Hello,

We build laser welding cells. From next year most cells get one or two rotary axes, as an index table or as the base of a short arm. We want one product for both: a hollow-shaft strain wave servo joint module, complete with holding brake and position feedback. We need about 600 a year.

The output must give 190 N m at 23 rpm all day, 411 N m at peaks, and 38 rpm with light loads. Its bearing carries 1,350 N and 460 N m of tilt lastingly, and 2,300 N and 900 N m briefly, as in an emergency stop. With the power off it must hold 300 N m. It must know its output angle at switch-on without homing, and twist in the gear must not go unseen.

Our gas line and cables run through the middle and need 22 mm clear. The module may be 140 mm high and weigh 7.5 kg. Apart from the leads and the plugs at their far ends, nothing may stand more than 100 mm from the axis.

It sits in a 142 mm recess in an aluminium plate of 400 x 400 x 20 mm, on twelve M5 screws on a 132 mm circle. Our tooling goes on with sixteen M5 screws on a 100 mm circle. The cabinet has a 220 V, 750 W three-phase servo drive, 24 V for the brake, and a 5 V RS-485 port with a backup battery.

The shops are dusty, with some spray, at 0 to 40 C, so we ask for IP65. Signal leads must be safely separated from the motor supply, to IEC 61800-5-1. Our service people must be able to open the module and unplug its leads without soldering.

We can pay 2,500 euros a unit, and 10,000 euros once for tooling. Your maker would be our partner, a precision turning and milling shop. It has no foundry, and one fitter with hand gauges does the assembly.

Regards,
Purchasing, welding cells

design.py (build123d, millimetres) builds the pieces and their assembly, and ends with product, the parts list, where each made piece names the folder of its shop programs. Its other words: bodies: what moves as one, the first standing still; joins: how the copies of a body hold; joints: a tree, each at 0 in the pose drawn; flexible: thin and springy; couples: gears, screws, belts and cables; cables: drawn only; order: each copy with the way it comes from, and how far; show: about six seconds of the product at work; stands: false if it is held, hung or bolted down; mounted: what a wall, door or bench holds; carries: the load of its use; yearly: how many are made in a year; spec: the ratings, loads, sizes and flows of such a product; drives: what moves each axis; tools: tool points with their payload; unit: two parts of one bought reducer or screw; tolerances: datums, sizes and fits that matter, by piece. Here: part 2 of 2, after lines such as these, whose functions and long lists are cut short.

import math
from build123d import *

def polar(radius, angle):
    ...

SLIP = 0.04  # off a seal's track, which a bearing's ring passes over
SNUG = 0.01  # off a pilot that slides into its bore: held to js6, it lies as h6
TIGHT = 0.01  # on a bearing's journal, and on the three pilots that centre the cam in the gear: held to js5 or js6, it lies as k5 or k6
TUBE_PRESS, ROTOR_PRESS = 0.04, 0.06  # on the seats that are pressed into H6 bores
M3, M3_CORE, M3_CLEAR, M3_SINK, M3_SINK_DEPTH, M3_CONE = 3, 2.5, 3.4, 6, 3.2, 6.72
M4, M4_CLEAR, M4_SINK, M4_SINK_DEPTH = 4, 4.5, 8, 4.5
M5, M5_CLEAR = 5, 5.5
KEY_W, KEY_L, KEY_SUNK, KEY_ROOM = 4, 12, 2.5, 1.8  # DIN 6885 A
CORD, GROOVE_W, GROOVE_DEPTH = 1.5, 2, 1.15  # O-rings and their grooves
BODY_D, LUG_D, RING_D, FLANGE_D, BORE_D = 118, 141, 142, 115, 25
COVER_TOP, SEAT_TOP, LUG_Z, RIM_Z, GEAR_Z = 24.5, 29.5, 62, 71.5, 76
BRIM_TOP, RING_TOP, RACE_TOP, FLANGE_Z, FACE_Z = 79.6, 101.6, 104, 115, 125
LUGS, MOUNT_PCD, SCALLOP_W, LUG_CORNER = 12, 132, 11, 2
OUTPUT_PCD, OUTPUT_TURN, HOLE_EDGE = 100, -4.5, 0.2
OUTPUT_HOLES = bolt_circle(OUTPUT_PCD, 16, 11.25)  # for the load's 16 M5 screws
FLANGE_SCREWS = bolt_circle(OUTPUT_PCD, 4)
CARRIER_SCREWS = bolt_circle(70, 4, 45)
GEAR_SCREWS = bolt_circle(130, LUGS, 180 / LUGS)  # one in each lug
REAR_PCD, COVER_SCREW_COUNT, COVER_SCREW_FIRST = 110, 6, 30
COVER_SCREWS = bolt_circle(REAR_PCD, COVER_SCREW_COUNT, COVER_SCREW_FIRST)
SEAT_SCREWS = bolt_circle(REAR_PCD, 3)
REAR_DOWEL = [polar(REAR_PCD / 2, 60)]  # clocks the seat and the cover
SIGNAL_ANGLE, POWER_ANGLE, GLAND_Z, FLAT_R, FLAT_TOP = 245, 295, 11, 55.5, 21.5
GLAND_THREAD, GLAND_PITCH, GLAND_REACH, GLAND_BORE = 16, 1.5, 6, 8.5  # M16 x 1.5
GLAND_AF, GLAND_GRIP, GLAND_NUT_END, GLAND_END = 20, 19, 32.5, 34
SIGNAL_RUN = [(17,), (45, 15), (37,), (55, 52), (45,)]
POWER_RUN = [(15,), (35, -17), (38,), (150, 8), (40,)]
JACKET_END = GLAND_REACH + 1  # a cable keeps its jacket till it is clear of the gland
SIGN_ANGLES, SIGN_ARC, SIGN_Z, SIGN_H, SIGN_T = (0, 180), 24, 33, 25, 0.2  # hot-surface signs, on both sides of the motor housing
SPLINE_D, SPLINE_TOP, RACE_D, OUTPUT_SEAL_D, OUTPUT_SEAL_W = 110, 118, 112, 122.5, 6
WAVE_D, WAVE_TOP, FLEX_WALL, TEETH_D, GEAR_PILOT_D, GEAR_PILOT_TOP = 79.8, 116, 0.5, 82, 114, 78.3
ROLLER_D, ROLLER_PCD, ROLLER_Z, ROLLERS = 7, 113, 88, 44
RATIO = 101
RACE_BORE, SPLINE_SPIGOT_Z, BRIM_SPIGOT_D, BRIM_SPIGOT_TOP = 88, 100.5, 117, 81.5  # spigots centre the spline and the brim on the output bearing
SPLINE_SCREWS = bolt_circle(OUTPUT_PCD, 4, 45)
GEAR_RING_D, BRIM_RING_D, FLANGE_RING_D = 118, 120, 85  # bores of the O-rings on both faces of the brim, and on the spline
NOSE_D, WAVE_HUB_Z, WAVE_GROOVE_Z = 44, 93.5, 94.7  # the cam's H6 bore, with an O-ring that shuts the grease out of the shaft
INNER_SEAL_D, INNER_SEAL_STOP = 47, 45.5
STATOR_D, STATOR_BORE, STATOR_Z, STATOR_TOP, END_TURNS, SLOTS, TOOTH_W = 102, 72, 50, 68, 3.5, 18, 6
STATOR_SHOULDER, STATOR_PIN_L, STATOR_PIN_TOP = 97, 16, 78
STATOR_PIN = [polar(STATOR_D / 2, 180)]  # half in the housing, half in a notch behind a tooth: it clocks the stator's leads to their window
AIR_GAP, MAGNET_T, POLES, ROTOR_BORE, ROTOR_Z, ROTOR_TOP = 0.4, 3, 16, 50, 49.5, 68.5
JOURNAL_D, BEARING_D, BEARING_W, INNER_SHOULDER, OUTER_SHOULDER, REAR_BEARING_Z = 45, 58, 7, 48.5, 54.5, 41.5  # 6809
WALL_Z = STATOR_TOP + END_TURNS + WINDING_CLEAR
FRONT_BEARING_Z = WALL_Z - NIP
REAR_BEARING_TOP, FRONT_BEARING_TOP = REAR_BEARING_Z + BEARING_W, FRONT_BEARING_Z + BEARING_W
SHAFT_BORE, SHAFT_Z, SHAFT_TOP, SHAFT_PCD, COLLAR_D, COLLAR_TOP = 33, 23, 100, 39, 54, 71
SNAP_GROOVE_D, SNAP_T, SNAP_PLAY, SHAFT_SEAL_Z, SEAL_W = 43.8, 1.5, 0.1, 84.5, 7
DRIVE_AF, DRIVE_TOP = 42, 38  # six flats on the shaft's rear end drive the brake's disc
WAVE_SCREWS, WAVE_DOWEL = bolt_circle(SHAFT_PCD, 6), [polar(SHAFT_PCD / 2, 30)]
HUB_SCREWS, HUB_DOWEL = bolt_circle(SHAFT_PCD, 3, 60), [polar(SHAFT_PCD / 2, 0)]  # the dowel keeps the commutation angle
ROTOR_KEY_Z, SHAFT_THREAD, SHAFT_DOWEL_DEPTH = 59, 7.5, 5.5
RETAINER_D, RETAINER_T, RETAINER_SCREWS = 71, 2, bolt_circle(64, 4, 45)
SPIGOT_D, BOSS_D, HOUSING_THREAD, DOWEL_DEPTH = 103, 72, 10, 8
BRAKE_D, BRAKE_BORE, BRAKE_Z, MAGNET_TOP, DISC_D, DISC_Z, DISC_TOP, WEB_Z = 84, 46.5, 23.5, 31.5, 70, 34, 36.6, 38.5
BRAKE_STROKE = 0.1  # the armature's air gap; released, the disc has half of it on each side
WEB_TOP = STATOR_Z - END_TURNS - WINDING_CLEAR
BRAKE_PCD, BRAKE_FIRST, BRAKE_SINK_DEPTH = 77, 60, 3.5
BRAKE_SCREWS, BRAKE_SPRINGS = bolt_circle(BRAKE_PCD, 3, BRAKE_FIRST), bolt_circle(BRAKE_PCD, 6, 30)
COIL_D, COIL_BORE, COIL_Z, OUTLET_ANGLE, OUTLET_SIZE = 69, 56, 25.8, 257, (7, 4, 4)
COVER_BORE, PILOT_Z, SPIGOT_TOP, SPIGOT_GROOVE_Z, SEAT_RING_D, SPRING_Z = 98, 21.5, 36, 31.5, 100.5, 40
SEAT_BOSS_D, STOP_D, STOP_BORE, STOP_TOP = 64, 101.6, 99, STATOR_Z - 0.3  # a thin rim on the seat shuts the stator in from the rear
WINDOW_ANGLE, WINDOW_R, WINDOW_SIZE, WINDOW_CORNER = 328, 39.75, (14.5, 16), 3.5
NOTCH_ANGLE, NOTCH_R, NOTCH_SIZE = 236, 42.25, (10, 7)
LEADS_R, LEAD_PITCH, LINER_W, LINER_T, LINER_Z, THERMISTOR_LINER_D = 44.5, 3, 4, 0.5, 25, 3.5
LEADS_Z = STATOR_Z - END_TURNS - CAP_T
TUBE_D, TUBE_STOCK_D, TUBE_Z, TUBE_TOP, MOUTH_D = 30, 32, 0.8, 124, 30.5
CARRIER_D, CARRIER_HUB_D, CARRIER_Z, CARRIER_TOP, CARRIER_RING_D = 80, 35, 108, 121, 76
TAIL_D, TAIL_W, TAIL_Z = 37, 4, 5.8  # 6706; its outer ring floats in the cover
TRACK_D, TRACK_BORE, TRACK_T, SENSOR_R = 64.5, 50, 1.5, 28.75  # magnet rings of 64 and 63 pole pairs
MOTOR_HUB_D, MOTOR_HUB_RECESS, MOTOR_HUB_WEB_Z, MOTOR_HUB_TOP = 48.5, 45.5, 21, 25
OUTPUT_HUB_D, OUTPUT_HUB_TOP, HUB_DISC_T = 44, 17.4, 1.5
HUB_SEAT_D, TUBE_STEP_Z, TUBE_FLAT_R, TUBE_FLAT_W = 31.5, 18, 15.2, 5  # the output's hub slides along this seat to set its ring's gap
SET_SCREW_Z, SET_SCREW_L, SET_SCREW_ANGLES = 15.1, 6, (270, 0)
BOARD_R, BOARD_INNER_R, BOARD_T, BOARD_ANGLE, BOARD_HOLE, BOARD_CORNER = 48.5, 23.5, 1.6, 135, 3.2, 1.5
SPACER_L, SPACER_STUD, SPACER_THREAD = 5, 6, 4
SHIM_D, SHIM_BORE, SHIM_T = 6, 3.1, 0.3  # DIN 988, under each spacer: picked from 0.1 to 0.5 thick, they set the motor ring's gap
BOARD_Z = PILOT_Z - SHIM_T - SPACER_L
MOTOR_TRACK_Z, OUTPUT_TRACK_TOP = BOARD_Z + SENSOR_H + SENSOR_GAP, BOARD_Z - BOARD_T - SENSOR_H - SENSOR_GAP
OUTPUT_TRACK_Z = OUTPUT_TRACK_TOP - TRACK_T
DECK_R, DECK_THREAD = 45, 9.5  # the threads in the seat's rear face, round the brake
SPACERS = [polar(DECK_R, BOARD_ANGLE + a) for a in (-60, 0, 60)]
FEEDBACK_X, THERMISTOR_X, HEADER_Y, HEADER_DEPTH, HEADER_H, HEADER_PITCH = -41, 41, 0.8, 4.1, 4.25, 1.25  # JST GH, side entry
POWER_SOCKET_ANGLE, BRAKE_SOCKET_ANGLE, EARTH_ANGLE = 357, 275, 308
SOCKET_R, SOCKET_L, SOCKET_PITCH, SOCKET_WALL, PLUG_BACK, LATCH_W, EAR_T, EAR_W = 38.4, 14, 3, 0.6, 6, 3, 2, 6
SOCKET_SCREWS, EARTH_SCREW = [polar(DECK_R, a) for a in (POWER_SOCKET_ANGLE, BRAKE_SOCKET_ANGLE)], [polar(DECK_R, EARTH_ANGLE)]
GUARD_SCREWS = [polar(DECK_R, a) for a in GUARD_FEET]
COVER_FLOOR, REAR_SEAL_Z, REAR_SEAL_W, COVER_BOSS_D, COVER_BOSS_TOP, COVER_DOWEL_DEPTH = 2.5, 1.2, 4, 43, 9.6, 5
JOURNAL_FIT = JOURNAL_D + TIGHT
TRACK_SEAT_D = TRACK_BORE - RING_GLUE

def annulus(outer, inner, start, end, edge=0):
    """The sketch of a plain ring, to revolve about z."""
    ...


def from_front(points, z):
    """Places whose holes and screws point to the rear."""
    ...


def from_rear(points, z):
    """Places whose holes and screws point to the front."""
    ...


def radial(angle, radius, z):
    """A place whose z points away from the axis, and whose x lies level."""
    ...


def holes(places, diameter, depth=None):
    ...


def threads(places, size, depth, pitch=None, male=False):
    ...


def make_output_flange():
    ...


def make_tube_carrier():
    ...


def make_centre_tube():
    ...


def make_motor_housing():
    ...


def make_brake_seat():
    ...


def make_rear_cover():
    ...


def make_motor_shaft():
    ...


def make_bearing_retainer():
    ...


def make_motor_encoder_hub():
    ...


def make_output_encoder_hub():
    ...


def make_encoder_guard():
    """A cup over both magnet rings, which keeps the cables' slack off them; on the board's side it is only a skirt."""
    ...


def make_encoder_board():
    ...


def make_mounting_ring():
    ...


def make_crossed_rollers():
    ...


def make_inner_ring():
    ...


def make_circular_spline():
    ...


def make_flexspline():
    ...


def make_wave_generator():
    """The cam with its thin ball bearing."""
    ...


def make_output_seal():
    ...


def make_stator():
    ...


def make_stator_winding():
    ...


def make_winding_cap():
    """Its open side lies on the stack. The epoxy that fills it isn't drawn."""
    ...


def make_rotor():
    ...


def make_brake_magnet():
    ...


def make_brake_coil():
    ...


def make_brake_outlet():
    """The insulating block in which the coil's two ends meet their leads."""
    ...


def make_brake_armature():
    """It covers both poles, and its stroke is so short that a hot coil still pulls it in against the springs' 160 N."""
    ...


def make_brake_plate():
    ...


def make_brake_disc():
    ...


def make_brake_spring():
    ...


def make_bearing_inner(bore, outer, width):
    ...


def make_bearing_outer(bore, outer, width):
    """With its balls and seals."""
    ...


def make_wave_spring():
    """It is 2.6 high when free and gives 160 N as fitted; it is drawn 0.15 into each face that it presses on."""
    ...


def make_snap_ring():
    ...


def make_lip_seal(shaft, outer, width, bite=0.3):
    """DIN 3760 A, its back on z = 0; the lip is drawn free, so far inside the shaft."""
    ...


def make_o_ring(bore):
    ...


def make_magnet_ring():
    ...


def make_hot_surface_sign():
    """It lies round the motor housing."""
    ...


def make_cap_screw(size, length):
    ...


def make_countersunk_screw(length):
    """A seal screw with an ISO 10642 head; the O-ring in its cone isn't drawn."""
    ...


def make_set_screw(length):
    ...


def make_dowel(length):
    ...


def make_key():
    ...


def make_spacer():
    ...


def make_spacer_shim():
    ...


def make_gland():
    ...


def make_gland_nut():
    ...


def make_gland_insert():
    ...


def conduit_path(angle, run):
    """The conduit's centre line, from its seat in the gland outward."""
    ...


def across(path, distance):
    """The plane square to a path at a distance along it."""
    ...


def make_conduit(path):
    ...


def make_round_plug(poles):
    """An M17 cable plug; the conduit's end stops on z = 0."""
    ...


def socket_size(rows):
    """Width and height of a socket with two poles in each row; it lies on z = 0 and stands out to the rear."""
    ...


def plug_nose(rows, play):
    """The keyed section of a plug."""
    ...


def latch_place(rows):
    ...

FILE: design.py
def catch(place):
    """Adds the nub that a latch hooks behind, on a socket's top; the plug comes from -y."""
    with Locations(place * Pos(0, 1.5, 0)):
        Box(LATCH_W, 1, 0.7, align=(Align.CENTER, Align.CENTER, Align.MIN))


def latch(place, root):
    """Adds a plug's springy arm, with a barb that leads in at 30 degrees."""
    with BuildSketch(Plane(place * Plane.YZ.location)) as arm:
        Polygon((-2.7, -root), (-2, -root), (-2, 0.75), (2.05, 0.75), (2.05, 0.1), (2.5, 0.1), (3.7, 0.8), (3.7, 1.25), (-2.7, 1.25), align=None)
    extrude(arm.sketch, LATCH_W / 2, both=True)


def make_lead_socket(rows):
    width, height = socket_size(rows)
    with BuildPart() as socket:
        with Locations((SOCKET_R, 0, 0)):
            Box(width, SOCKET_L, height, align=(Align.CENTER, Align.CENTER, Align.MAX))
        with BuildSketch():  # ear for the screw
            SlotCenterPoint((DECK_R - EAR_W / 4, 0), (DECK_R, 0), EAR_W)
        extrude(amount=-EAR_T)
        holes(from_front([(DECK_R, 0)], 0), M3_CLEAR)
        extrude(plug_nose(rows, 0.1), SOCKET_L / 2, dir=(0, 1, 0), mode=Mode.SUBTRACT)
        catch(latch_place(rows))
    return socket.part


def make_lead_plug(rows):
    width, height = socket_size(rows)
    with BuildPart() as plug:
        extrude(plug_nose(rows, 0), SOCKET_L / 2, dir=(0, 1, 0))
        with Locations((SOCKET_R, SOCKET_L / 2, 0)):
            Box(width, PLUG_BACK, height, align=(Align.CENTER, Align.MIN, Align.MAX))
        latch(latch_place(rows), 0)
    return plug.part


def make_header(poles):
    """Its mouth lies on y = 0 and looks to -y."""
    with BuildPart() as header:
        Box((poles - 1) * HEADER_PITCH + 4.5, HEADER_DEPTH, HEADER_H, align=(Align.CENTER, Align.MIN, Align.MIN))
        with Locations((0, 0, 0.6)):
            Box((poles - 1) * HEADER_PITCH + 2.5, 3, 2.6, align=(Align.CENTER, Align.MIN, Align.MIN), mode=Mode.SUBTRACT)
        catch(Pos(0, 0, HEADER_H))
    return header.part


def make_header_plug(poles):
    with BuildPart() as plug:
        with Locations((0, 3, 0.6)):
            Box((poles - 1) * HEADER_PITCH + 2.5, 5.7, 2.6, align=(Align.CENTER, Align.MAX, Align.MIN))
        latch(Pos(0, 0, HEADER_H), HEADER_H - 3.2)
    return plug.part


def make_lead_sleeve():
    """Round sleeving, as it lies flattened round the three phase leads."""
    with BuildPart() as sleeve:
        with BuildSketch(Plane.XY.offset(LINER_Z)):
            SlotCenterToCenter(2 * LEAD_PITCH, LINER_W, rotation=90)
            SlotCenterToCenter(2 * LEAD_PITCH, LINER_W - 2 * LINER_T, rotation=90, mode=Mode.SUBTRACT)
        extrude(amount=LEADS_Z - LINER_Z)
    return sleeve.part


def make_thermistor_sleeve():
    with BuildPart() as sleeve:
        revolve(annulus(THERMISTOR_LINER_D, THERMISTOR_LINER_D - 2 * LINER_T, PILOT_Z - EAR_T, LEADS_Z), Axis.Z)
    return sleeve.part


def make_earth_lug():
    with BuildPart() as lug:
        with BuildSketch():
            Circle(2.9)
            Rectangle(3, 9, align=(Align.CENTER, Align.MIN))
        extrude(amount=0.8)
        with Locations((0, 6.5, 1.6)):
            Cylinder(1.55, 5, rotation=(90, 0, 0))
        holes([Pos(0, 0, 0)], BOARD_HOLE)
    return lug.part


# ---------------------------------------------------------------- places
GLANDS = [radial(angle, FLAT_R, GLAND_Z) for angle in (POWER_ANGLE, SIGNAL_ANGLE)]
KEY = radial(0, ROTOR_BORE / 2 - KEY_SUNK, ROTOR_KEY_Z)
SET_SCREWS = [radial(angle, TUBE_FLAT_R + SET_SCREW_L, SET_SCREW_Z) for angle in SET_SCREW_ANGLES]
HERE, OUTPUT = Location(), Rot(0, 0, OUTPUT_TURN)
FLIP = Rot(180, 0, 0)
BOARD = Pos(0, 0, BOARD_Z) * Rot(0, 0, BOARD_ANGLE - 90) * Rot(0, 180, 0)  # its parts look to the rear
FEEDBACK_HEADER, THERMISTOR_HEADER = (BOARD * Pos(x, HEADER_Y, BOARD_T) for x in (FEEDBACK_X, THERMISTOR_X))
POWER_SOCKET, BRAKE_SOCKET = (Pos(0, 0, PILOT_Z) * Rot(0, 0, angle) for angle in (POWER_SOCKET_ANGLE, BRAKE_SOCKET_ANGLE))
LEAD_SLEEVE, THERMISTOR_SLEEVE = (Rot(0, 0, angle) * Pos(LEADS_R, 0, 0) for angle in (WINDOW_ANGLE, NOTCH_ANGLE))
BRAKE_OUTLET = Rot(0, 0, OUTLET_ANGLE) * Pos(COIL_D / 2, 0, BRAKE_Z)
EARTH_LUG = Pos(*EARTH_SCREW[0], PILOT_Z) * Rot(0, 0, EARTH_ANGLE + 220) * FLIP
POWER_PATH, SIGNAL_PATH = conduit_path(POWER_ANGLE, POWER_RUN), conduit_path(SIGNAL_ANGLE, SIGNAL_RUN)
IN_GROOVE = GROOVE_DEPTH / 2

if __name__ == "__main__":
    m3x6, m3x10, m3x16, m4x25 = make_cap_screw(M3, 6), make_cap_screw(M3, 10), make_cap_screw(M3, 16), make_cap_screw(M4, 25)
    assembly = Compound(children=[
        HERE * make_motor_housing(),  # Motor housing-1
        HERE * make_brake_seat(),  # Brake seat-1
        HERE * make_rear_cover(),  # Rear cover-1
        HERE * make_motor_shaft(),  # Motor shaft-1
        Pos(0, 0, FRONT_BEARING_Z - RETAINER_T) * make_bearing_retainer(),  # Bearing retainer-1
        HERE * make_motor_encoder_hub(),  # Motor encoder hub-1
        OUTPUT * make_output_encoder_hub(),  # Output encoder hub-1
        OUTPUT * make_output_flange(),  # Output flange-1
        OUTPUT * make_tube_carrier(),  # Tube carrier-1
        OUTPUT * make_centre_tube(),  # Centre tube-1
        BOARD * make_encoder_board(),  # Encoder board-1
        HERE * make_encoder_guard(),  # Encoder guard-1
        HERE * make_mounting_ring(),  # Mounting ring-1
        HERE * make_crossed_rollers(),  # Crossed rollers-1
        OUTPUT * make_inner_ring(),  # Inner ring-1
        OUTPUT * make_circular_spline(),  # Circular spline-1
        HERE * make_flexspline(),  # Flexspline-1
        HERE * make_wave_generator(),  # Wave generator-1
        Pos(0, 0, RING_TOP - 0.5) * FLIP * make_output_seal(),  # Output seal-1
        Pos(0, 0, BRIM_TOP + IN_GROOVE) * make_o_ring(BRIM_RING_D),  # Brim O-ring-1
        Pos(0, 0, RACE_TOP - IN_GROOVE) * make_o_ring(RACE_BORE),  # Spline O-ring-1
        Pos(0, 0, WAVE_GROOVE_Z + GROOVE_W / 2) * make_o_ring(NOSE_D - 0.5),  # Cam O-ring-1
        *[OUTPUT * place * m3x16 for place in from_front(SPLINE_SCREWS, SPLINE_TOP - M3_SINK_DEPTH)],  # Spline screw, thread lock
        HERE * make_stator(),  # Stator-1
        HERE * make_stator_winding(),  # Stator winding-1
        *[place * make_winding_cap() for place in from_rear([(0, 0)], STATOR_Z) + from_front([(0, 0)], STATOR_TOP)],  # Winding cap
        HERE * make_rotor(),  # Rotor-1
        HERE * make_brake_magnet(),  # Brake magnet-1
        HERE * make_brake_coil(),  # Brake coil-1
        BRAKE_OUTLET * make_brake_outlet(),  # Brake lead outlet-1
        HERE * make_brake_armature(),  # Brake armature-1
        HERE * make_brake_plate(),  # Brake plate-1
        HERE * make_brake_disc(),  # Brake disc-1
        *[place * make_brake_spring() for place in from_rear(BRAKE_SPRINGS, MAGNET_TOP)],  # Brake spring
        *[Pos(0, 0, z) * make_bearing_inner(JOURNAL_D, BEARING_D, BEARING_W) for z in (FRONT_BEARING_Z, REAR_BEARING_Z)],  # Bearing inner ring
        *[Pos(0, 0, z) * make_bearing_outer(JOURNAL_D, BEARING_D, BEARING_W) for z in (FRONT_BEARING_Z, REAR_BEARING_Z)],  # Bearing outer ring
        Pos(0, 0, TAIL_Z) * make_bearing_inner(TUBE_D, TAIL_D, TAIL_W),  # Tail bearing inner ring-1
        Pos(0, 0, TAIL_Z) * make_bearing_outer(TUBE_D, TAIL_D, TAIL_W),  # Tail bearing outer ring-1
        Pos(0, 0, SPRING_Z - 0.15) * make_wave_spring(),  # Wave spring-1
        *[Pos(0, 0, z) * make_snap_ring() for z in (FRONT_BEARING_TOP, REAR_BEARING_Z - SNAP_T)],  # Snap ring
        KEY * make_key(),  # Key-1
        Pos(0, 0, SHAFT_SEAL_Z) * make_lip_seal(JOURNAL_D, BEARING_D, SEAL_W),  # Shaft seal-1
        Pos(0, 0, WAVE_TOP - SEAL_W) * make_lip_seal(CARRIER_HUB_D, INNER_SEAL_D, SEAL_W),  # Inner seal-1
        Pos(0, 0, REAR_SEAL_Z + REAR_SEAL_W) * FLIP * make_lip_seal(TUBE_D, TAIL_D, REAR_SEAL_W),  # Rear seal-1
        Pos(0, 0, GEAR_Z - IN_GROOVE) * make_o_ring(GEAR_RING_D),  # Gear O-ring-1
        Pos(0, 0, SPLINE_TOP - IN_GROOVE) * make_o_ring(FLANGE_RING_D),  # Flange O-ring-1
        Pos(0, 0, CARRIER_TOP - IN_GROOVE) * make_o_ring(CARRIER_RING_D),  # Carrier O-ring-1
        Pos(0, 0, SPIGOT_GROOVE_Z + GROOVE_W / 2) * make_o_ring(SEAT_RING_D),  # Seat O-ring-1
        Pos(0, 0, COVER_TOP - IN_GROOVE) * make_o_ring(COVER_BORE),  # Cover O-ring-1
        Pos(0, 0, MOTOR_TRACK_Z) * make_magnet_ring(),  # Encoder magnet ring-1
        Pos(0, 0, OUTPUT_TRACK_Z) * make_magnet_ring(),  # Encoder magnet ring-2
        *[place * m4x25 for place in from_rear(GEAR_SCREWS, LUG_Z + M4_SINK_DEPTH)],  # Gear screw, thread lock
        *[OUTPUT * place * m4x25 for place in from_front(FLANGE_SCREWS, FACE_Z - M4_SINK_DEPTH)],  # Flange screw, thread lock
        *[OUTPUT * place * make_countersunk_screw(6) for place in from_rear(CARRIER_SCREWS, SPLINE_TOP)],  # Carrier screw, thread lock
        *[place * m3x10 for place in from_front(WAVE_SCREWS, RACE_TOP)],  # Wave generator screw, thread lock
        *[place * m3x10 for place in from_rear(RETAINER_SCREWS, FRONT_BEARING_Z - RETAINER_T)],  # Retainer screw, thread lock
        *[place * m3x10 for place in from_rear(SEAT_SCREWS, COVER_TOP + M3_SINK_DEPTH)],  # Seat screw, thread lock
        *[place * m3x6 for place in from_rear(HUB_SCREWS, MOTOR_HUB_WEB_Z)],  # Hub screw, thread lock
        *[place * m3x16 for place in from_rear(BRAKE_SCREWS, BRAKE_Z + BRAKE_SINK_DEPTH)],  # Brake screw, thread lock
        *[place * make_cap_screw(M3, 35) for place in from_rear(COVER_SCREWS, M3_SINK_DEPTH)],  # Cover screw, thread lock
        *[place * make_cap_screw(M3, 5) for place in from_rear(SPACERS, BOARD_Z - BOARD_T)],  # Board screw, thread lock
        *[place * m3x10 for place in from_rear(SOCKET_SCREWS, PILOT_Z - EAR_T)],  # Socket screw, thread lock
        *[place * m3x10 for place in from_rear(GUARD_SCREWS, PILOT_Z - EAR_T)],  # Guard screw, thread lock
        EARTH_LUG * Pos(0, 0, 0.8) * m3x6,  # Earth screw-1
        *[OUTPUT * place * make_set_screw(SET_SCREW_L) for place in SET_SCREWS],  # Set screw, thread lock
        Pos(*REAR_DOWEL[0], SEAT_TOP + DOWEL_DEPTH - 16) * make_dowel(16),  # Housing dowel-1
        *[place * make_dowel(8) for place in from_front(WAVE_DOWEL, SHAFT_TOP - SHAFT_DOWEL_DEPTH) + from_rear(HUB_DOWEL, SHAFT_Z + SHAFT_DOWEL_DEPTH)],  # Shaft dowel
        Pos(*STATOR_PIN[0], STATOR_PIN_TOP - STATOR_PIN_L) * make_dowel(STATOR_PIN_L),  # Stator pin-1
        *[place * make_spacer() for place in from_rear(SPACERS, PILOT_Z - SHIM_T)],  # Spacer
        *[place * make_spacer_shim() for place in from_rear(SPACERS, PILOT_Z)],  # Spacer shim
        LEAD_SLEEVE * make_lead_sleeve(),  # Lead sleeve-1
        THERMISTOR_SLEEVE * make_thermistor_sleeve(),  # Thermistor sleeve-1
        POWER_SOCKET * make_lead_socket(2),  # Power socket-1
        POWER_SOCKET * make_lead_plug(2),  # Power plug-1
        BRAKE_SOCKET * make_lead_socket(1),  # Brake socket-1
        BRAKE_SOCKET * make_lead_plug(1),  # Brake plug-1
        FEEDBACK_HEADER * make_header(6),  # Feedback socket-1
        FEEDBACK_HEADER * make_header_plug(6),  # Feedback plug-1
        THERMISTOR_HEADER * make_header(2),  # Thermistor socket-1
        THERMISTOR_HEADER * make_header_plug(2),  # Thermistor plug-1
        EARTH_LUG * make_earth_lug(),  # Earth lug-1
        *[place * make_gland() for place in GLANDS],  # Gland
        *[place * make_gland_nut() for place in GLANDS],  # Gland nut
        *[place * make_gland_insert() for place in GLANDS],  # Gland insert
        HERE * make_conduit(POWER_PATH),  # Power conduit-1
        HERE * make_conduit(SIGNAL_PATH),  # Feedback conduit-1
        across(POWER_PATH, POWER_PATH.length).location * make_round_plug(7),  # Power connector-1
        across(SIGNAL_PATH, SIGNAL_PATH.length).location * make_round_plug(8),  # Feedback connector-1
        *[Rot(0, 0, angle - SIGN_ARC / 2) * make_hot_surface_sign() for angle in SIGN_ANGLES],  # Hot-surface sign
    ])


# ---------------------------------------------------------------- the product
def copies(name, count):
    return [f"{name}-{k + 1}" for k in range(count)]


def lead(diameter, colour, corners):
    """A fixed wire along straight runs, with bends of a little over three diameters."""
    route = FilletPolyline(*corners, radius=3.1 * diameter)
    edges = Wire(route.edges()).order_edges()
    stations = [(e, t) for e in edges if e.length > 0.5 for t in ((0, 0.5) if e.geom_type == GeomType.CIRCLE else (0,))] + [(edges[-1], 1)]
    return {"d": diameter, "finish": f"{colour} plastic", "through": [["stator", list(e @ t), list(e % t)] for e, t in stations]}


def jacket(path):
    """A shielded cable from inside the cover, through the gland and the conduit, to its connector."""
    first, last = across(path, 0), across(path, path.length)
    planes = [first.offset(-GLAND_GRIP - JACKET_END), *(across(path, path.length * k / 12) for k in range(13)), last.offset(10)]
    return {"d": 7.7, "finish": "black rubber", "through": [["stator", list(p.origin), list(p.z_dir)] for p in planes]}


def on(place, x, y, z):
    return tuple((place * Pos(x, y, z)).position)


def spot(radius, angle, z):
    return (*polar(radius, angle), z)


def around(radius, start, end, z):
    """Corners of a run round the axis."""
    steps = math.ceil(abs(end - start) / 20)
    return [spot(radius, start + (end - start) * k / steps, z) for k in range(steps + 1)]


def pole(socket, column, row, y):
    """A point in line with a contact: columns are -1 and 1 from the axis outward, rows 0 and 1 from the seat rearward."""
    return on(socket, SOCKET_R + column * SOCKET_PITCH / 2, y, -SOCKET_WALL - (row + 0.5) * SOCKET_PITCH)


def out_of_gland(gland, side, up, radius):
    """A core's first run, from the jacket's end inward to a radius."""
    return [on(gland, side, up, -JACKET_END), on(gland, side, up, radius - FLAT_R)]


def stator_lead(colour, place, column, row):
    x, y, z = on(LEAD_SLEEVE, 0, place * LEAD_PITCH, LEADS_Z)
    end = pole(POWER_SOCKET, column, row, SOCKET_BACK)
    return lead(1.8, colour, [(x, y, z), (x, y, end[2]), pole(POWER_SOCKET, column, row, SOCKET_BACK - 4 + 2 * column), end])


def earth_lead():
    return lead(1.8, "green", [on(EARTH_LUG, 0, 9, 1.6), on(EARTH_LUG, 0, 14, 1.6), *(pole(POWER_SOCKET, -1, 0, y) for y in (SOCKET_BACK - 4, SOCKET_BACK))])


def brake_lead(column):
    end = pole(BRAKE_SOCKET, column, 0, SOCKET_BACK)
    return lead(1.2, "yellow", [*(spot(SOCKET_R + column * SOCKET_PITCH / 2, OUTLET_ANGLE, z) for z in (BRAKE_Z, end[2])), end])


def thermistor_lead(pin):
    side = HEADER_PITCH * (pin - 1.5)
    x, y, z = on(THERMISTOR_SLEEVE, side, 0, LEADS_Z)
    end = on(THERMISTOR_HEADER, side, -2.7, 1.9)
    return lead(0.9, "grey", [(x, y, z), (x, y, end[2]), on(THERMISTOR_HEADER, side, -4, 1.9), end])


def power_core(colour, side, up, radius, column, row):
    """Its service loop runs along the cover's floor, past the socket, and turns back into the plug."""
    z, bend = COVER_FLOOR + 1 + 1.8 * row, pole(POWER_SOCKET, column, row, PLUG_END + 8.2 - 2.2 * row)
    return lead(1.8, colour, [*out_of_gland(GLANDS[0], side, up, radius), *around(radius, POWER_ANGLE + 25, POWER_SOCKET_ANGLE + 5, z),
                              (*bend[:2], z), bend, pole(POWER_SOCKET, column, row, PLUG_END)])


def brake_core(side, up, radius, column):
    """Its service loop runs out along the cover's wall, and comes back over the other cores."""
    out, back, far = COVER_FLOOR + 1.5, COVER_FLOOR + 9.5, POWER_ANGLE + 50
    return lead(1.2, "yellow", [*out_of_gland(GLANDS[0], side, up, 44.5), *around(radius, POWER_ANGLE + 22, far, out), spot(radius, far, back),
                                spot(radius - 4, POWER_ANGLE + 20, back + 2), *(pole(BRAKE_SOCKET, column, 0, y) for y in (PLUG_END + 2, PLUG_END))])


def feedback_core(colour, pin):
    """Its service loop runs behind the whole board, and turns back into the plug at the far end."""
    x = HEADER_PITCH * (pin - 3.5)
    radius, bend = -FEEDBACK_X - x, on(FEEDBACK_HEADER, x, -6, 1.9)
    z = bend[2] - 6.5
    return lead(1, colour, [*out_of_gland(GLANDS[1], 1.1 * (pin - 3.5), -1.5, radius), *around(radius, SIGNAL_ANGLE - 20, BOARD_ANGLE - 75, z),
                            (*bend[:2], z), bend, on(FEEDBACK_HEADER, x, -2.7, 1.9)])


SOCKET_BACK, PLUG_END = -SOCKET_L / 2, SOCKET_L / 2 + PLUG_BACK
GEAR = "strain wave reducer, high-torque hat type, size 32, ratio 101, 433 N m peak, with crossed roller output bearing and H6 pilot bores (SHG-32-100-2SH pattern)"
MOTOR = ("frameless servo motor 102 x 18, 16 poles, 220 V 750 W, 3.1 N m rated, 6.2 N m peak, potted class F winding, "
         "thermistor with reinforced insulation to IEC 61800-5-1, sleeved leads, notched stator and H6 rotor bore")
BRAKE = f"spring-applied brake 84 x 15, 4 N m, 24 V 10 W, air gap {BRAKE_STROKE} mm"
BEARING, TAIL_BEARING = "ball bearing 6809-2RS C3 45 x 58 x 7", "ball bearing 6706-2RS 30 x 37 x 4"
GLAND = "conduit gland M16 x 1.5 for 13 mm conduit, nickel-plated brass, with cable clamp, shield contact and sealing ring, IP68"
ANODISED = {"material": "aluminium 6061-T6", "finish": "aluminium"}
REAR, FRONT = [0, 0, -1], [0, 0, 1]
# Less 0.35 N m for seals and bearings, and at 72% in the gear, the motor gives 200 N m at the rated 23 rpm and 425 N m at its peak. The top speed is for light loads.
# The rated torque lasts on an aluminium plate 400 x 400 x 20, or a machine that cools as well; with less, the drive derates, from 130 C in the winding or 100 C on the encoder board.
RATED_NM, PEAK_NM, TOP_RPM = 190, 411, 38
# On the output bearing. The lasting tilt is 460 N m; the brief one leaves a static safety of 3.5.
RATED_N, PEAK_N, PEAK_TILT_NM = 1350, 2300, 900


def put(names, way, travel=140):
    return {"put": [names] if isinstance(names, str) else names, "from": list(way), "travel": travel}


def outward(angle):
    return [*polar(1, angle), 0]


def skin(diameter, z):
    """A point of a turned face, between the holes."""
    return [*polar(diameter / 2, 100), z]


def fit(diameter, z, size, **more):
    return {"at": skin(diameter, z), "size": size, **more}


def level(diameter, z):
    """A face in the chain that sets a bearing's grip or a sensor's gap."""
    return {"at": skin(diameter, z), "place": 0.03}


product = {
    "name": "Hollow-shaft strain wave servo joint module, frame 32",
    "yearly": 600,
    "pieces": {
        "Motor housing": {"folder": "motor_housing", **ANODISED},
        "Brake seat": {"folder": "brake_seat", **ANODISED},
        "Rear cover": {"folder": "rear_cover", **ANODISED, "threads": threads(GLANDS, GLAND_THREAD, 7, GLAND_PITCH)},
        "Motor shaft": {"folder": "motor_shaft", "material": "steel C45", "finish": "blackened steel"},
        "Bearing retainer": {"folder": "bearing_retainer", "material": "stainless steel 304", "finish": "stainless steel"},
        "Motor encoder hub": {"folder": "motor_encoder_hub", **ANODISED},
        "Output encoder hub": {"folder": "output_encoder_hub", "material": "stainless steel 304", "finish": "stainless steel"},
        "Output flange": {"folder": "output_flange", "material": "stainless steel 420", "finish": "stainless steel"},
        "Tube carrier": {"folder": "tube_carrier", "material": "stainless steel 420", "finish": "stainless steel"},
        "Centre tube": {"folder": "centre_tube", "material": "stainless steel 304", "finish": "stainless steel"},
        "Encoder board": {"folder": "encoder_board", "material": "FR4", "finish": "green plastic"},
        "Encoder guard": {"folder": "encoder_guard", "material": "PA12", "finish": "black plastic"},
        "Mounting ring": {"bought": GEAR, "material": "bearing steel 100Cr6", "finish": "blackened steel", "grams": 860, "threads": threads(from_rear(GEAR_SCREWS, BRIM_TOP), M4, 14)},
        "Crossed rollers": {"bought": GEAR, "material": "bearing steel 100Cr6", "finish": "steel", "grams": 90},
        "Inner ring": {"bought": GEAR, "material": "bearing steel 100Cr6", "finish": "blackened steel", "grams": 600,
                       "threads": threads(from_front(FLANGE_SCREWS, RACE_TOP), M4, 10) + threads(from_front(OUTPUT_HOLES, RACE_TOP), M5, 10) + threads(from_front(SPLINE_SCREWS, RACE_TOP), M3, 7)},
        "Circular spline": {"bought": GEAR, "material": "ductile iron", "finish": "blackened steel", "grams": 395},
        "Flexspline": {"bought": GEAR, "material": "alloy steel 42CrMo4", "finish": "steel", "grams": 220},
        "Wave generator": {"bought": GEAR, "material": "bearing steel 100Cr6", "finish": "steel", "grams": 275},
        "Output seal": {"bought": GEAR, "material": "rubber NBR", "finish": "black rubber", "grams": 12},
        "Brim O-ring": {"bought": GEAR, "material": "rubber NBR", "finish": "black rubber", "grams": 0.8},
        "Spline O-ring": {"bought": GEAR, "material": "rubber NBR", "finish": "black rubber", "grams": 0.6},
        "Cam O-ring": {"bought": GEAR, "material": "rubber NBR", "finish": "black rubber", "grams": 0.3},
        "Spline screw, thread lock": {"bought": GEAR, "material": "alloy steel 42CrMo4", "finish": "blackened steel", "grams": 1.2, "threads": threads([HERE], M3, 16, male=True)},
        "Stator": {"bought": MOTOR, "material": "electrical steel M270-35A", "finish": "steel", "grams": 335},
        "Stator winding": {"bought": MOTOR, "material": "copper", "finish": "copper", "grams": 230},
        "Winding cap": {"bought": MOTOR, "material": "PBT-GF30 V0", "finish": "black plastic", "grams": 14},
        "Rotor": {"bought": MOTOR, "material": "steel C45", "finish": "nickel", "grams": 285},
        "Brake magnet": {"bought": BRAKE, "material": "mild steel S235", "finish": "zinc steel", "grams": 175},
        "Brake coil": {"bought": BRAKE, "material": "copper", "finish": "copper", "grams": 42},
        "Brake lead outlet": {"bought": BRAKE, "material": "PBT-GF30 V0", "finish": "black plastic", "grams": 0.2},
        "Brake armature": {"bought": BRAKE, "material": "mild steel S235", "finish": "zinc steel", "grams": 67},
        "Brake plate": {"bought": BRAKE, "material": "mild steel S235", "finish": "zinc steel", "grams": 44},
        "Brake disc": {"bought": BRAKE, "material": "phenolic laminate", "finish": "brown plastic", "grams": 8},
        "Brake spring": {"bought": BRAKE, "material": "spring steel", "finish": "steel", "grams": 0.2},
        "Bearing inner ring": {"bought": BEARING, "material": "bearing steel 100Cr6", "finish": "steel", "grams": 14},
        "Bearing outer ring": {"bought": BEARING, "material": "bearing steel 100Cr6", "finish": "steel", "grams": 26},
        "Tail bearing inner ring": {"bought": TAIL_BEARING, "material": "bearing steel 100Cr6", "finish": "steel", "grams": 3},
        "Tail bearing outer ring": {"bought": TAIL_BEARING, "material": "bearing steel 100Cr6", "finish": "steel", "grams": 5},
        "Wave spring": {"bought": "wave spring washer 57.4 x 52.6 x 0.6 for a 58 mm bore, five waves, 160 N", "material": "spring steel", "finish": "blackened steel", "grams": 2, "flexible": True},
        "Snap ring": {"bought": "snap ring SW 45, circlip for shafts", "material": "spring steel", "finish": "blackened steel", "grams": 3.8, "flexible": True},
        "Key": {"bought": "parallel key DIN 6885 A 4 x 4 x 12", "material": "steel C45", "finish": "steel", "grams": 1.4},
        "Shaft seal": {"bought": "shaft seal DIN 3760 A 45 x 58 x 7 FKM", "material": "rubber FKM", "finish": "brown rubber", "grams": 11},
        "Inner seal": {"bought": "shaft seal DIN 3760 A 35 x 47 x 7 FKM", "material": "rubber FKM", "finish": "brown rubber", "grams": 8},
        "Rear seal": {"bought": "shaft seal G 30 x 37 x 4 NBR", "material": "rubber NBR", "finish": "black rubber", "grams": 2},
        "Gear O-ring": {"bought": "ORING 118x1.5", "material": "rubber NBR"},
        "Flange O-ring": {"bought": "ORING 85x1.5", "material": "rubber NBR"},
        "Carrier O-ring": {"bought": "ORING 76x1.5", "material": "rubber NBR"},
        "Seat O-ring": {"bought": "ORING 100.5x1.5", "material": "rubber NBR"},
        "Cover O-ring": {"bought": "ORING 98x1.5", "material": "rubber NBR"},
        "Encoder magnet ring": {"bought": "absolute encoder nonius magnet ring 64.5 x 50 x 1.5, 64/63 pole pairs", "material": "stainless steel 430", "finish": "dark brown plastic", "grams": 10},

        "Gear screw, thread lock": {"bought": "ISO4762 M4x25", "finish": "blackened steel"},
        "Flange screw, thread lock": {"bought": "ISO4762 M4x25", "finish": "blackened steel"},
        "Carrier screw, thread lock": {"bought": "countersunk socket seal screw M3 x 6, with an O-ring under its head", "material": "stainless steel 304", "finish": "stainless steel",
                                       "grams": 0.5, "threads": threads([Pos(0, 0, (M3 - M3_CONE) / 2)], M3, 6 + (M3 - M3_CONE) / 2, male=True)},
        "Wave generator screw, thread lock": {"bought": "ISO4762 M3x10", "finish": "blackened steel"},
        "Retainer screw, thread lock": {"bought": "ISO4762 M3x10", "finish": "blackened steel"},
        "Seat screw, thread lock": {"bought": "ISO4762 M3x10", "finish": "blackened steel"},
        "Hub screw, thread lock": {"bought": "ISO4762 M3x6", "finish": "blackened steel"},
        "Brake screw, thread lock": {"bought": "ISO4762 M3x16", "finish": "blackened steel"},
        "Cover screw, thread lock": {"bought": "ISO4762 M3x35", "finish": "blackened steel"},
        "Board screw, thread lock": {"bought": "ISO4762 M3x5"},
        "Socket screw, thread lock": {"bought": "ISO4762 M3x10"},
        "Guard screw, thread lock": {"bought": "ISO4762 M3x10"},
        "Earth screw": {"bought": "ISO4762 M3x6"},
        "Set screw, thread lock": {"bought": "ISO4026 M3x6"},
        "Housing dowel": {"bought": "ISO2338 3x16"},
        # Driven in wet with retaining compound.
        "Shaft dowel": {"bought": "ISO2338 3x8"},
        # Driven in wet with retaining compound, which seals its hole. It is drawn without its grooves
        "Stator pin": {"bought": "grooved pin ISO 8745 3 x 16", "material": "steel C45", "finish": "steel", "grams": 0.9},
        "Spacer": {"bought": "hexagon spacer M3 x 5, male and female", "material": "brass C360", "finish": "brass", "grams": 1,
                   "threads": threads([HERE], M3, SPACER_STUD, male=True) + threads([Pos(0, 0, SPACER_L)], M3, SPACER_THREAD)},
        "Spacer shim": {"bought": f"shim ring DIN 988 3 x 6 x {SHIM_T}", "material": "stainless steel 304", "finish": "stainless steel", "grams": 0.05},
        # Both sleeves are silicone-glass, class H, 4 kV.
        "Lead sleeve": {"bought": MOTOR, "material": "silicone", "finish": "white rubber", "grams": 0.5},
        "Thermistor sleeve": {"bought": MOTOR, "material": "silicone", "finish": "white rubber", "grams": 0.2},
        "Power socket": {"bought": "keyed 4-way connector socket with screw ear and leading earth contact, 3 mm pitch, 600 V 12 A", "material": "PA6-GF30 V0", "finish": "white plastic", "grams": 1.5},
        "Power plug": {"bought": "keyed 4-way latching connector plug, 3 mm pitch, 600 V 12 A", "material": "PA6-GF30 V0", "finish": "white plastic", "grams": 1.2},
        "Brake socket": {"bought": "keyed 2-way connector socket with screw ear, 3 mm pitch, 600 V 5 A", "material": "PA6-GF30 V0", "finish": "white plastic", "grams": 0.9},
        "Brake plug": {"bought": "keyed 2-way latching connector plug, 3 mm pitch, 600 V 5 A", "material": "PA6-GF30 V0", "finish": "white plastic", "grams": 0.7},
        "Feedback socket": {"bought": "connector socket JST SM06B-GHS-TB, 50 V 1 A", "material": "PA6-GF30 V0", "finish": "beige plastic", "grams": 0.3},
        "Feedback plug": {"bought": "latching connector plug JST GHR-06V-S", "material": "PBT-GF30 V0", "finish": "white plastic", "grams": 0.2},
        "Thermistor socket": {"bought": "connector socket JST SM02B-GHS-TB, 50 V 1 A", "material": "PA6-GF30 V0", "finish": "beige plastic", "grams": 0.2},
        "Thermistor plug": {"bought": "latching connector plug JST GHR-02V-S", "material": "PBT-GF30 V0", "finish": "white plastic", "grams": 0.1},
        "Earth lug": {"bought": "toothed ring terminal M3 for AWG 18", "material": "copper", "finish": "tin", "grams": 0.5},
        "Gland": {"bought": GLAND, "material": "brass CW617N", "finish": "nickel", "grams": 34, "threads": threads([HERE], GLAND_THREAD, GLAND_REACH, GLAND_PITCH, male=True)},
        "Gland nut": {"bought": GLAND, "material": "brass CW617N", "finish": "nickel", "grams": 13},
        "Gland insert": {"bought": GLAND, "material": "rubber NBR", "finish": "black rubber", "grams": 1},
        "Power conduit": {"bought": "corrugated conduit PA6, 13 x 10", "material": "PA6", "finish": "black plastic", "grams": 5},
        "Feedback conduit": {"bought": "corrugated conduit PA6, 13 x 10", "material": "PA6", "finish": "black plastic", "grams": 5},
        "Power connector": {"bought": "M17 power connector, 7 poles, 630 V 14 A, with conduit clamp", "material": "zinc", "finish": "nickel", "grams": 50},
        "Feedback connector": {"bought": "M17 signal connector, 8 poles, 60 V 3 A, with conduit clamp", "material": "zinc", "finish": "nickel", "grams": 50},
        # Two more go in the box, for the faces of the customer's plate.
        "Hot-surface sign": {"bought": "hot-surface sign ISO 7010 W017, 25 x 25, printed aluminium 0.2 thick, self-adhesive, for 120 C", "material": "aluminium 6061-T6", "finish": "yellow plastic", "grams": 0.4},
    },
    # Rollers and balls are counted with the fixed rings, and the wave generator's whole bearing with its cam
    "bodies": {
        "stator": ["Motor housing-1"],
        "output": ["Inner ring-1", "Circular spline-1", "Output flange-1", "Tube carrier-1", "Centre tube-1", "Output encoder hub-1", "Encoder magnet ring-2",
                   "Tail bearing inner ring-1", "Spline O-ring-1", "Flange O-ring-1", "Carrier O-ring-1", *copies("Spline screw, thread lock", 4),
                   *copies("Flange screw, thread lock", 4), *copies("Carrier screw, thread lock", 4), *copies("Set screw, thread lock", 2)],
        "rotor": ["Motor shaft-1", "Rotor-1", "Key-1", "Wave generator-1", "Cam O-ring-1", "Inner seal-1", "Brake disc-1", "Motor encoder hub-1", "Encoder magnet ring-1",
                  *copies("Snap ring", 2), *copies("Shaft dowel", 2), *copies("Bearing inner ring", 2),
                  *copies("Wave generator screw, thread lock", 6), *copies("Hub screw, thread lock", 3)],
    },
    # Lip seals and pins are drawn at the size of their bores, without the oversize that they are sold with
    "joins": [
        # Class H epoxy fills the gap and the pin's notch. It is cured at 100 C, so the housing closes on the joint at every working temperature.
        ["Stator-1", "Motor housing-1", "glue"],
        ["Rotor-1", "Motor shaft-1", "press"],
        # The front bearing's inner ring goes on wet with retaining compound, so the cam's thrust can't walk the shaft toward the sensor.
        *[[piece, "Motor shaft-1", "press"] for piece in copies("Bearing inner ring", 2) + copies("Shaft dowel", 2)],
        ["Housing dowel-1", "Motor housing-1", "press"],
        ["Stator pin-1", "Motor housing-1", "press"],
        ["Tail bearing inner ring-1", "Centre tube-1", "press"],
        ["Centre tube-1", "Tube carrier-1", "press"],
        ["Shaft seal-1", "Motor housing-1", "press"],
        ["Inner seal-1", "Wave generator-1", "press"],
        ["Rear seal-1", "Rear cover-1", "press"],
        ["Encoder magnet ring-1", "Motor encoder hub-1", "glue"],
        ["Encoder magnet ring-2", "Output encoder hub-1", "glue"],
        ["Feedback socket-1", "Encoder board-1", "solder"],
        ["Thermistor socket-1", "Encoder board-1", "solder"],
        ["Power plug-1", "Power socket-1", "snap"],
        ["Brake plug-1", "Brake socket-1", "snap"],
        ["Feedback plug-1", "Feedback socket-1", "snap"],
        ["Thermistor plug-1", "Thermistor socket-1", "snap"],
        ["Power conduit-1", "Gland insert-1", "clamp"],
        ["Feedback conduit-1", "Gland insert-2", "clamp"],
        ["Power connector-1", "Power conduit-1", "clamp"],
        ["Feedback connector-1", "Feedback conduit-1", "clamp"],
        *[[piece, "Motor housing-1", "glue"] for piece in copies("Hot-surface sign", 2)],
    ],
    "joints": [
        {"name": "output", "type": "hinge", "on": "stator", "moves": "output", "at": [0, 0, ROLLER_Z], "axis": FRONT},
        {"name": "motor", "type": "hinge", "on": "stator", "moves": "rotor", "at": [0, 0, ROTOR_KEY_Z], "axis": FRONT},
    ],
    "couples": [{"follows": "motor", "drive": "output", "ratio": RATIO, "between": ["Wave generator-1", "Circular spline-1"], "unit": True}],
    "drives": [{"joint": "output", "by": ["Stator-1", "Rotor-1"], "rated": RATED_NM, "peak": PEAK_NM, "speed": 6 * TOP_RPM, "brake": True}],
    "tools": [{"on": "Output flange-1", "at": [0, 0, FACE_Z], "payload_kg": round(RATED_N / 9.81)}],
    # Rails, all from the drive's cabinet, which holds the breaker and fuses, and whose stop circuit takes the torque off and cuts the brake's supply:
    #   220 V three-phase, 4.44 A rated, 9.6 A peak: servo drive > power connector > AWG 18 cores > power plug > stator leads U, V, W
    #   earth: power connector > AWG 18 core > the power plug's leading contact > earth lug on the brake seat > housing, cover and gear, by faces and threads that are masked from the anodising
    #   24 V, 0.42 A: the drive's brake output, with its varistor > power connector > brake pair > brake plug > brake coil
    #   5 V, 0.2 A, and 3.6 V battery, 20 uA: the drive's encoder port > feedback connector > two pairs > feedback plug > encoder board, with a resettable fuse on the 5 V
    #   RS-485: the board's line driver > third pair > the drive; it carries both angles, the turn count and the temperatures of winding and board
    #   thermistor: winding > grey pair in a sleeve and a notch of its own, a quarter turn from the phases > thermistor plug > the board's analogue input
    # Every core from a gland has a service loop, outside the guard: the cover is held 50 mm off while the plugs are put in or pulled.
    "cables": [
        jacket(POWER_PATH), jacket(SIGNAL_PATH),
        stator_lead("red", -1, -1, 1), stator_lead("white", 0, 1, 1), stator_lead("black", 1, 1, 0), earth_lead(),
        power_core("red", -2.2, 0.6, 38, -1, 1), power_core("white", 0.2, 0.6, 41, 1, 1), power_core("black", 1, -1.8, 42.5, 1, 0), power_core("green", -1.2, -1.8, 39.5, -1, 0),
        brake_lead(-1), brake_lead(1), brake_core(2.4, 0, 45, -1), brake_core(2.6, 1.6, 47, 1),
        *[feedback_core(colour, pin) for pin, colour in enumerate(("red", "black", "orange", "purple", "blue", "white"), 1)],
        thermistor_lead(1), thermistor_lead(2),
    ],
    "order": [
        {"put": ["Motor housing-1"]},
        put("Stator pin-1", FRONT),
        # The stator slides in wet, is turned until its notch drops over the pin, and is cured before any bearing goes in.
        put(["Stator-1", "Stator winding-1", *copies("Winding cap", 2), "Lead sleeve-1", "Thermistor sleeve-1"], REAR),
        put(["Bearing outer ring-1", "Bearing inner ring-1"], REAR),
        put("Bearing retainer-1", REAR),
        put(copies("Retainer screw, thread lock", 4), REAR),
        {"group": "shaft", "steps": [
            {"put": ["Motor shaft-1"]}, put("Key-1", outward(0), 10), put("Rotor-1", REAR), put(["Bearing outer ring-2", "Bearing inner ring-2"], REAR),
            put("Snap ring-2", REAR), put("Shaft dowel-1", FRONT), put("Shaft dowel-2", REAR)]},
        put("@shaft", REAR),
        put("Snap ring-1", FRONT),
        put("Shaft seal-1", FRONT),
        put("Housing dowel-1", REAR),
        {"group": "seat", "steps": [{"put": ["Brake seat-1"]}, put("Seat O-ring-1", FRONT), put("Wave spring-1", FRONT)]},
        put("@seat", REAR),
        # A dial on the shaft's nose must then read the gear's pilot true within 0.03.
        put(copies("Seat screw, thread lock", 3), REAR),
        put(["Brake magnet-1", "Brake coil-1", "Brake lead outlet-1", "Brake armature-1", "Brake plate-1", "Brake disc-1", *copies("Brake spring", len(BRAKE_SPRINGS))], REAR),
        put(copies("Brake screw, thread lock", 3), REAR),
        {"group": "motor encoder", "steps": [{"put": ["Motor encoder hub-1"]}, put("Encoder magnet ring-1", REAR)]},
        put("@motor encoder", REAR),
        put(copies("Hub screw, thread lock", 3), REAR),
        # Three equal shims are picked by a depth gauge on the magnet ring, so that a 0.3 foil passes over the sensor and a 0.35 one doesn't.
        put(copies("Spacer shim", 3), REAR),
        put(copies("Spacer", 3), REAR),
        {"group": "board", "steps": [{"put": ["Encoder board-1"]}, put(["Feedback socket-1", "Thermistor socket-1"], REAR)]},
        put("@board", REAR),
        put(copies("Board screw, thread lock", 3), REAR),
        put("Gear O-ring-1", FRONT),
        put(["Flexspline-1", "Mounting ring-1", "Crossed rollers-1", "Inner ring-1", "Output seal-1", "Circular spline-1", "Wave generator-1",
             "Brim O-ring-1", "Spline O-ring-1", "Cam O-ring-1", *copies("Spline screw, thread lock", 4)], FRONT),
        put(copies("Gear screw, thread lock", LUGS), REAR),
        put(copies("Wave generator screw, thread lock", 6), FRONT),
        put("Inner seal-1", FRONT),
        put("Flange O-ring-1", FRONT),
        {"group": "flange", "steps": [
            {"put": ["Tube carrier-1"]}, put("Centre tube-1", REAR), put("Carrier O-ring-1", FRONT), put("Output flange-1", FRONT),
            put(copies("Carrier screw, thread lock", 4), REAR)]},
        put("@flange", FRONT),
        put(copies("Flange screw, thread lock", 4), FRONT),
        {"group": "output encoder", "steps": [{"put": ["Output encoder hub-1"]}, put("Encoder magnet ring-2", FRONT)]},
        # Its ring stops on a 0.3 plastic foil laid on the sensor, which is drawn out once the set screws are tight.
        put("@output encoder", REAR),
        *[put(screw, outward(angle + OUTPUT_TURN), 50) for screw, angle in zip(copies("Set screw, thread lock", 2), SET_SCREW_ANGLES)],
        put(["Tail bearing outer ring-1", "Tail bearing inner ring-1"], REAR),
        put("Encoder guard-1", REAR),
        put(copies("Guard screw, thread lock", 2), REAR),
        put(["Power socket-1", "Brake socket-1", "Earth lug-1"], REAR),
        put([*copies("Socket screw, thread lock", 2), "Earth screw-1"], REAR),
        put("Cover O-ring-1", REAR),
        # The cover gets its whole harness on the bench: the cables are drawn through from inside, plugs last, and the glands are tightened for good.
        {"group": "cover", "steps": [
            {"put": ["Rear cover-1"]}, put("Rear seal-1", FRONT),
            put(["Gland-1", "Gland nut-1", "Gland insert-1"], outward(POWER_ANGLE), 30), put(["Gland-2", "Gland nut-2", "Gland insert-2"], outward(SIGNAL_ANGLE), 30),
            put("Power conduit-1", outward(POWER_ANGLE), 30), put("Feedback conduit-1", outward(SIGNAL_ANGLE), 30),
            put("Power connector-1", POWER_PATH % 1, 30), put("Feedback connector-1", SIGNAL_PATH % 1, 30)]},
        put("Power plug-1", outward(POWER_SOCKET_ANGLE + 90), 8),
        put("Brake plug-1", outward(BRAKE_SOCKET_ANGLE + 90), 8),
        put(["Feedback plug-1", "Thermistor plug-1"], outward(BOARD_ANGLE + 180), 4.5),
        put("@cover", REAR),
        # At the run-in both encoders are calibrated over RS-485: nonius, commutation angle, and the output ring's run-out against the motor's count.
        put(copies("Cover screw, thread lock", COVER_SCREW_COUNT), REAR),
        *[put(sign, outward(angle), 30) for sign, angle in zip(copies("Hot-surface sign", 2), SIGN_ANGLES)],
    ],
    "show": [{"move": {"output": 90}, "seconds": 1}, {"move": {"output": 180}, "seconds": 1}, {"move": {"output": 360}, "seconds": 1.6},
             {"move": {"output": 0}, "seconds": 2.6}],
    "carries": [{"on": ["Output flange-1"], "newtons": PEAK_N}],
    "tolerances": {
        "Motor housing": {"general": "ISO 2768-mK", "datums": [skin(GEAR_PILOT_D + 2, GEAR_Z), skin(GEAR_PILOT_D + TIGHT, GEAR_Z + 1)], "features": [
            fit(GEAR_PILOT_D + TIGHT, GEAR_Z + 1, "js6"), fit(BEARING_D, FRONT_BEARING_Z + 3, "JS6", position=0.02, ra=0.8), fit(BEARING_D, SHAFT_SEAL_Z + 3, "H8"),
            fit(STATOR_D, ROTOR_KEY_Z, "H7"), fit(SPIGOT_D, SPIGOT_TOP, "H6", position=0.02),
            level(BEARING_D - 1, FRONT_BEARING_TOP), level(RETAINER_D, WALL_Z), level(BODY_D - 4, SEAT_TOP), {"at": skin(STOP_BORE, STATOR_TOP), "place": 0.05}]},
        "Brake seat": {"general": "ISO 2768-mK", "datums": [skin(BODY_D - 4, SEAT_TOP), skin(SPIGOT_D + TIGHT, SEAT_TOP + 1)], "features": [
            *(fit(SPIGOT_D + TIGHT, z, "js6") for z in (SEAT_TOP + 1, SPIGOT_TOP - 1)), fit(BEARING_D, REAR_BEARING_Z + 3, "H6", position=0.02, ra=0.8),
            fit(COVER_BORE - SNUG, PILOT_Z + 1.5, "js6", position=0.03), fit(BRAKE_D, MAGNET_TOP, "H8"),
            level(2 * DECK_R, PILOT_Z), *({"at": skin(*face), "place": 0.05} for face in ((STOP_BORE + 1, STOP_TOP), (SEAT_BOSS_D + 6, WEB_TOP), (DISC_D, WEB_Z)))]},
        "Rear cover": {"general": "ISO 2768-mK", "datums": [skin(BODY_D - 4, COVER_TOP), skin(COVER_BORE, PILOT_Z + 1)], "features": [
            fit(COVER_BORE, PILOT_Z + 1, "H7"), fit(TAIL_D, TAIL_Z + 2, "H6", position=0.02, ra=0.8)]},
        "Motor shaft": {"general": "ISO 2768-fH", "datums": [skin(INNER_SHOULDER - 1, FRONT_BEARING_Z), skin(JOURNAL_FIT, FRONT_BEARING_Z + 3)], "features": [
            fit(JOURNAL_FIT, FRONT_BEARING_Z + 3, "js5", ra=0.4), fit(JOURNAL_FIT, REAR_BEARING_Z + 3, "js5", position=0.01, ra=0.4),
            fit(NOSE_D + TIGHT, SHAFT_TOP - 2, "js5", position=0.01), fit(JOURNAL_D - SLIP, SHAFT_SEAL_Z + 4, "h8", ra=0.4),
            fit(ROTOR_BORE + ROTOR_PRESS, ROTOR_KEY_Z, "js5"), fit(JOURNAL_D - SNUG, DRIVE_TOP + 1, "js5", position=0.01), level(SHAFT_BORE + 3, SHAFT_Z)]},
        "Motor encoder hub": {"general": "ISO 2768-mK", "datums": [skin(SHAFT_PCD, SHAFT_Z), skin(JOURNAL_D, SHAFT_Z + 1)], "features": [
            fit(JOURNAL_D, SHAFT_Z + 1, "H7"), fit(TRACK_SEAT_D, MOTOR_TRACK_Z + 1, "js6", position=0.03), level(TRACK_D - 4, MOTOR_TRACK_Z + TRACK_T)]},
        "Output encoder hub": {"general": "ISO 2768-mK", "datums": [skin(OUTPUT_HUB_D - 4, OUTPUT_HUB_TOP), skin(HUB_SEAT_D, OUTPUT_TRACK_Z)], "features": [
            fit(HUB_SEAT_D, OUTPUT_TRACK_Z, "H6"), fit(TRACK_SEAT_D, OUTPUT_TRACK_Z + 0.5, "js6", position=0.02), level(TRACK_D - 4, OUTPUT_TRACK_Z)]},
        "Output flange": {"general": "ISO 2768-mK", "datums": [skin(SPLINE_D - 2, SPLINE_TOP), skin(SPLINE_D, FLANGE_Z + 1.5)], "features": [
            fit(SPLINE_D, FLANGE_Z + 1.5, "H7"), fit(CARRIER_D, SPLINE_TOP + 1.5, "H7", position=0.02), level(CARRIER_RING_D - 2, CARRIER_TOP)]},
        "Tube carrier": {"general": "ISO 2768-mK", "datums": [skin(CARRIER_RING_D - 2, CARRIER_TOP), skin(CARRIER_D - SNUG, SPLINE_TOP + 1)], "features": [
            fit(CARRIER_D - SNUG, SPLINE_TOP + 1, "js6"), fit(TUBE_D, CARRIER_Z + 5, "H6", position=0.01), fit(CARRIER_HUB_D, CARRIER_Z + 5, "h8", ra=0.4),
            level(TUBE_STOCK_D, CARRIER_Z)]},
        "Centre tube": {"general": "ISO 2768-mK", "datums": [skin(TUBE_STOCK_D - 1, CARRIER_Z), skin(TUBE_D + TUBE_PRESS, CARRIER_Z + 5)], "features": [
            fit(TUBE_D + TUBE_PRESS, CARRIER_Z + 5, "js5"), fit(TUBE_D + TIGHT, TAIL_Z + 2, "js5", position=0.01, ra=0.4), fit(HUB_SEAT_D - SNUG, OUTPUT_TRACK_Z, "js5", position=0.01),
            fit(TUBE_D - SLIP, REAR_SEAL_Z + 2, "h8", ra=0.4)]},
    },
    "stands": False,
    "mounted": ["Mounting ring-1"],
    "spec": {
        "size": [None, None, FACE_Z], "grams": 6800, "volts": 220, "watts": 750, "ip": 65, "rpm": RATIO * TOP_RPM,
        "mates": [["Mounting ring-1", f"PCD {MOUNT_PCD}"], ["Output flange-1", f"PCD {OUTPUT_PCD}"]],
        # The load's own 16 M5 screws clamp flange and circular spline to the inner ring, and carry 1,200 N m and the tilt; the four M4 only keep the unit together.
        "loads": [{"joint": "output", "newton_metres": PEAK_NM}, {"on": "Output flange-1", "newtons": PEAK_N, "way": [1, 0, 0], "at": [0, 0, FACE_Z]},
                  {"on": "Inner ring-1", "newtons": PEAK_N, "way": [1, 0, 0], "at": [0, 0, ROLLER_Z + round(1000 * PEAK_TILT_NM / PEAK_N)]}],
    },
}
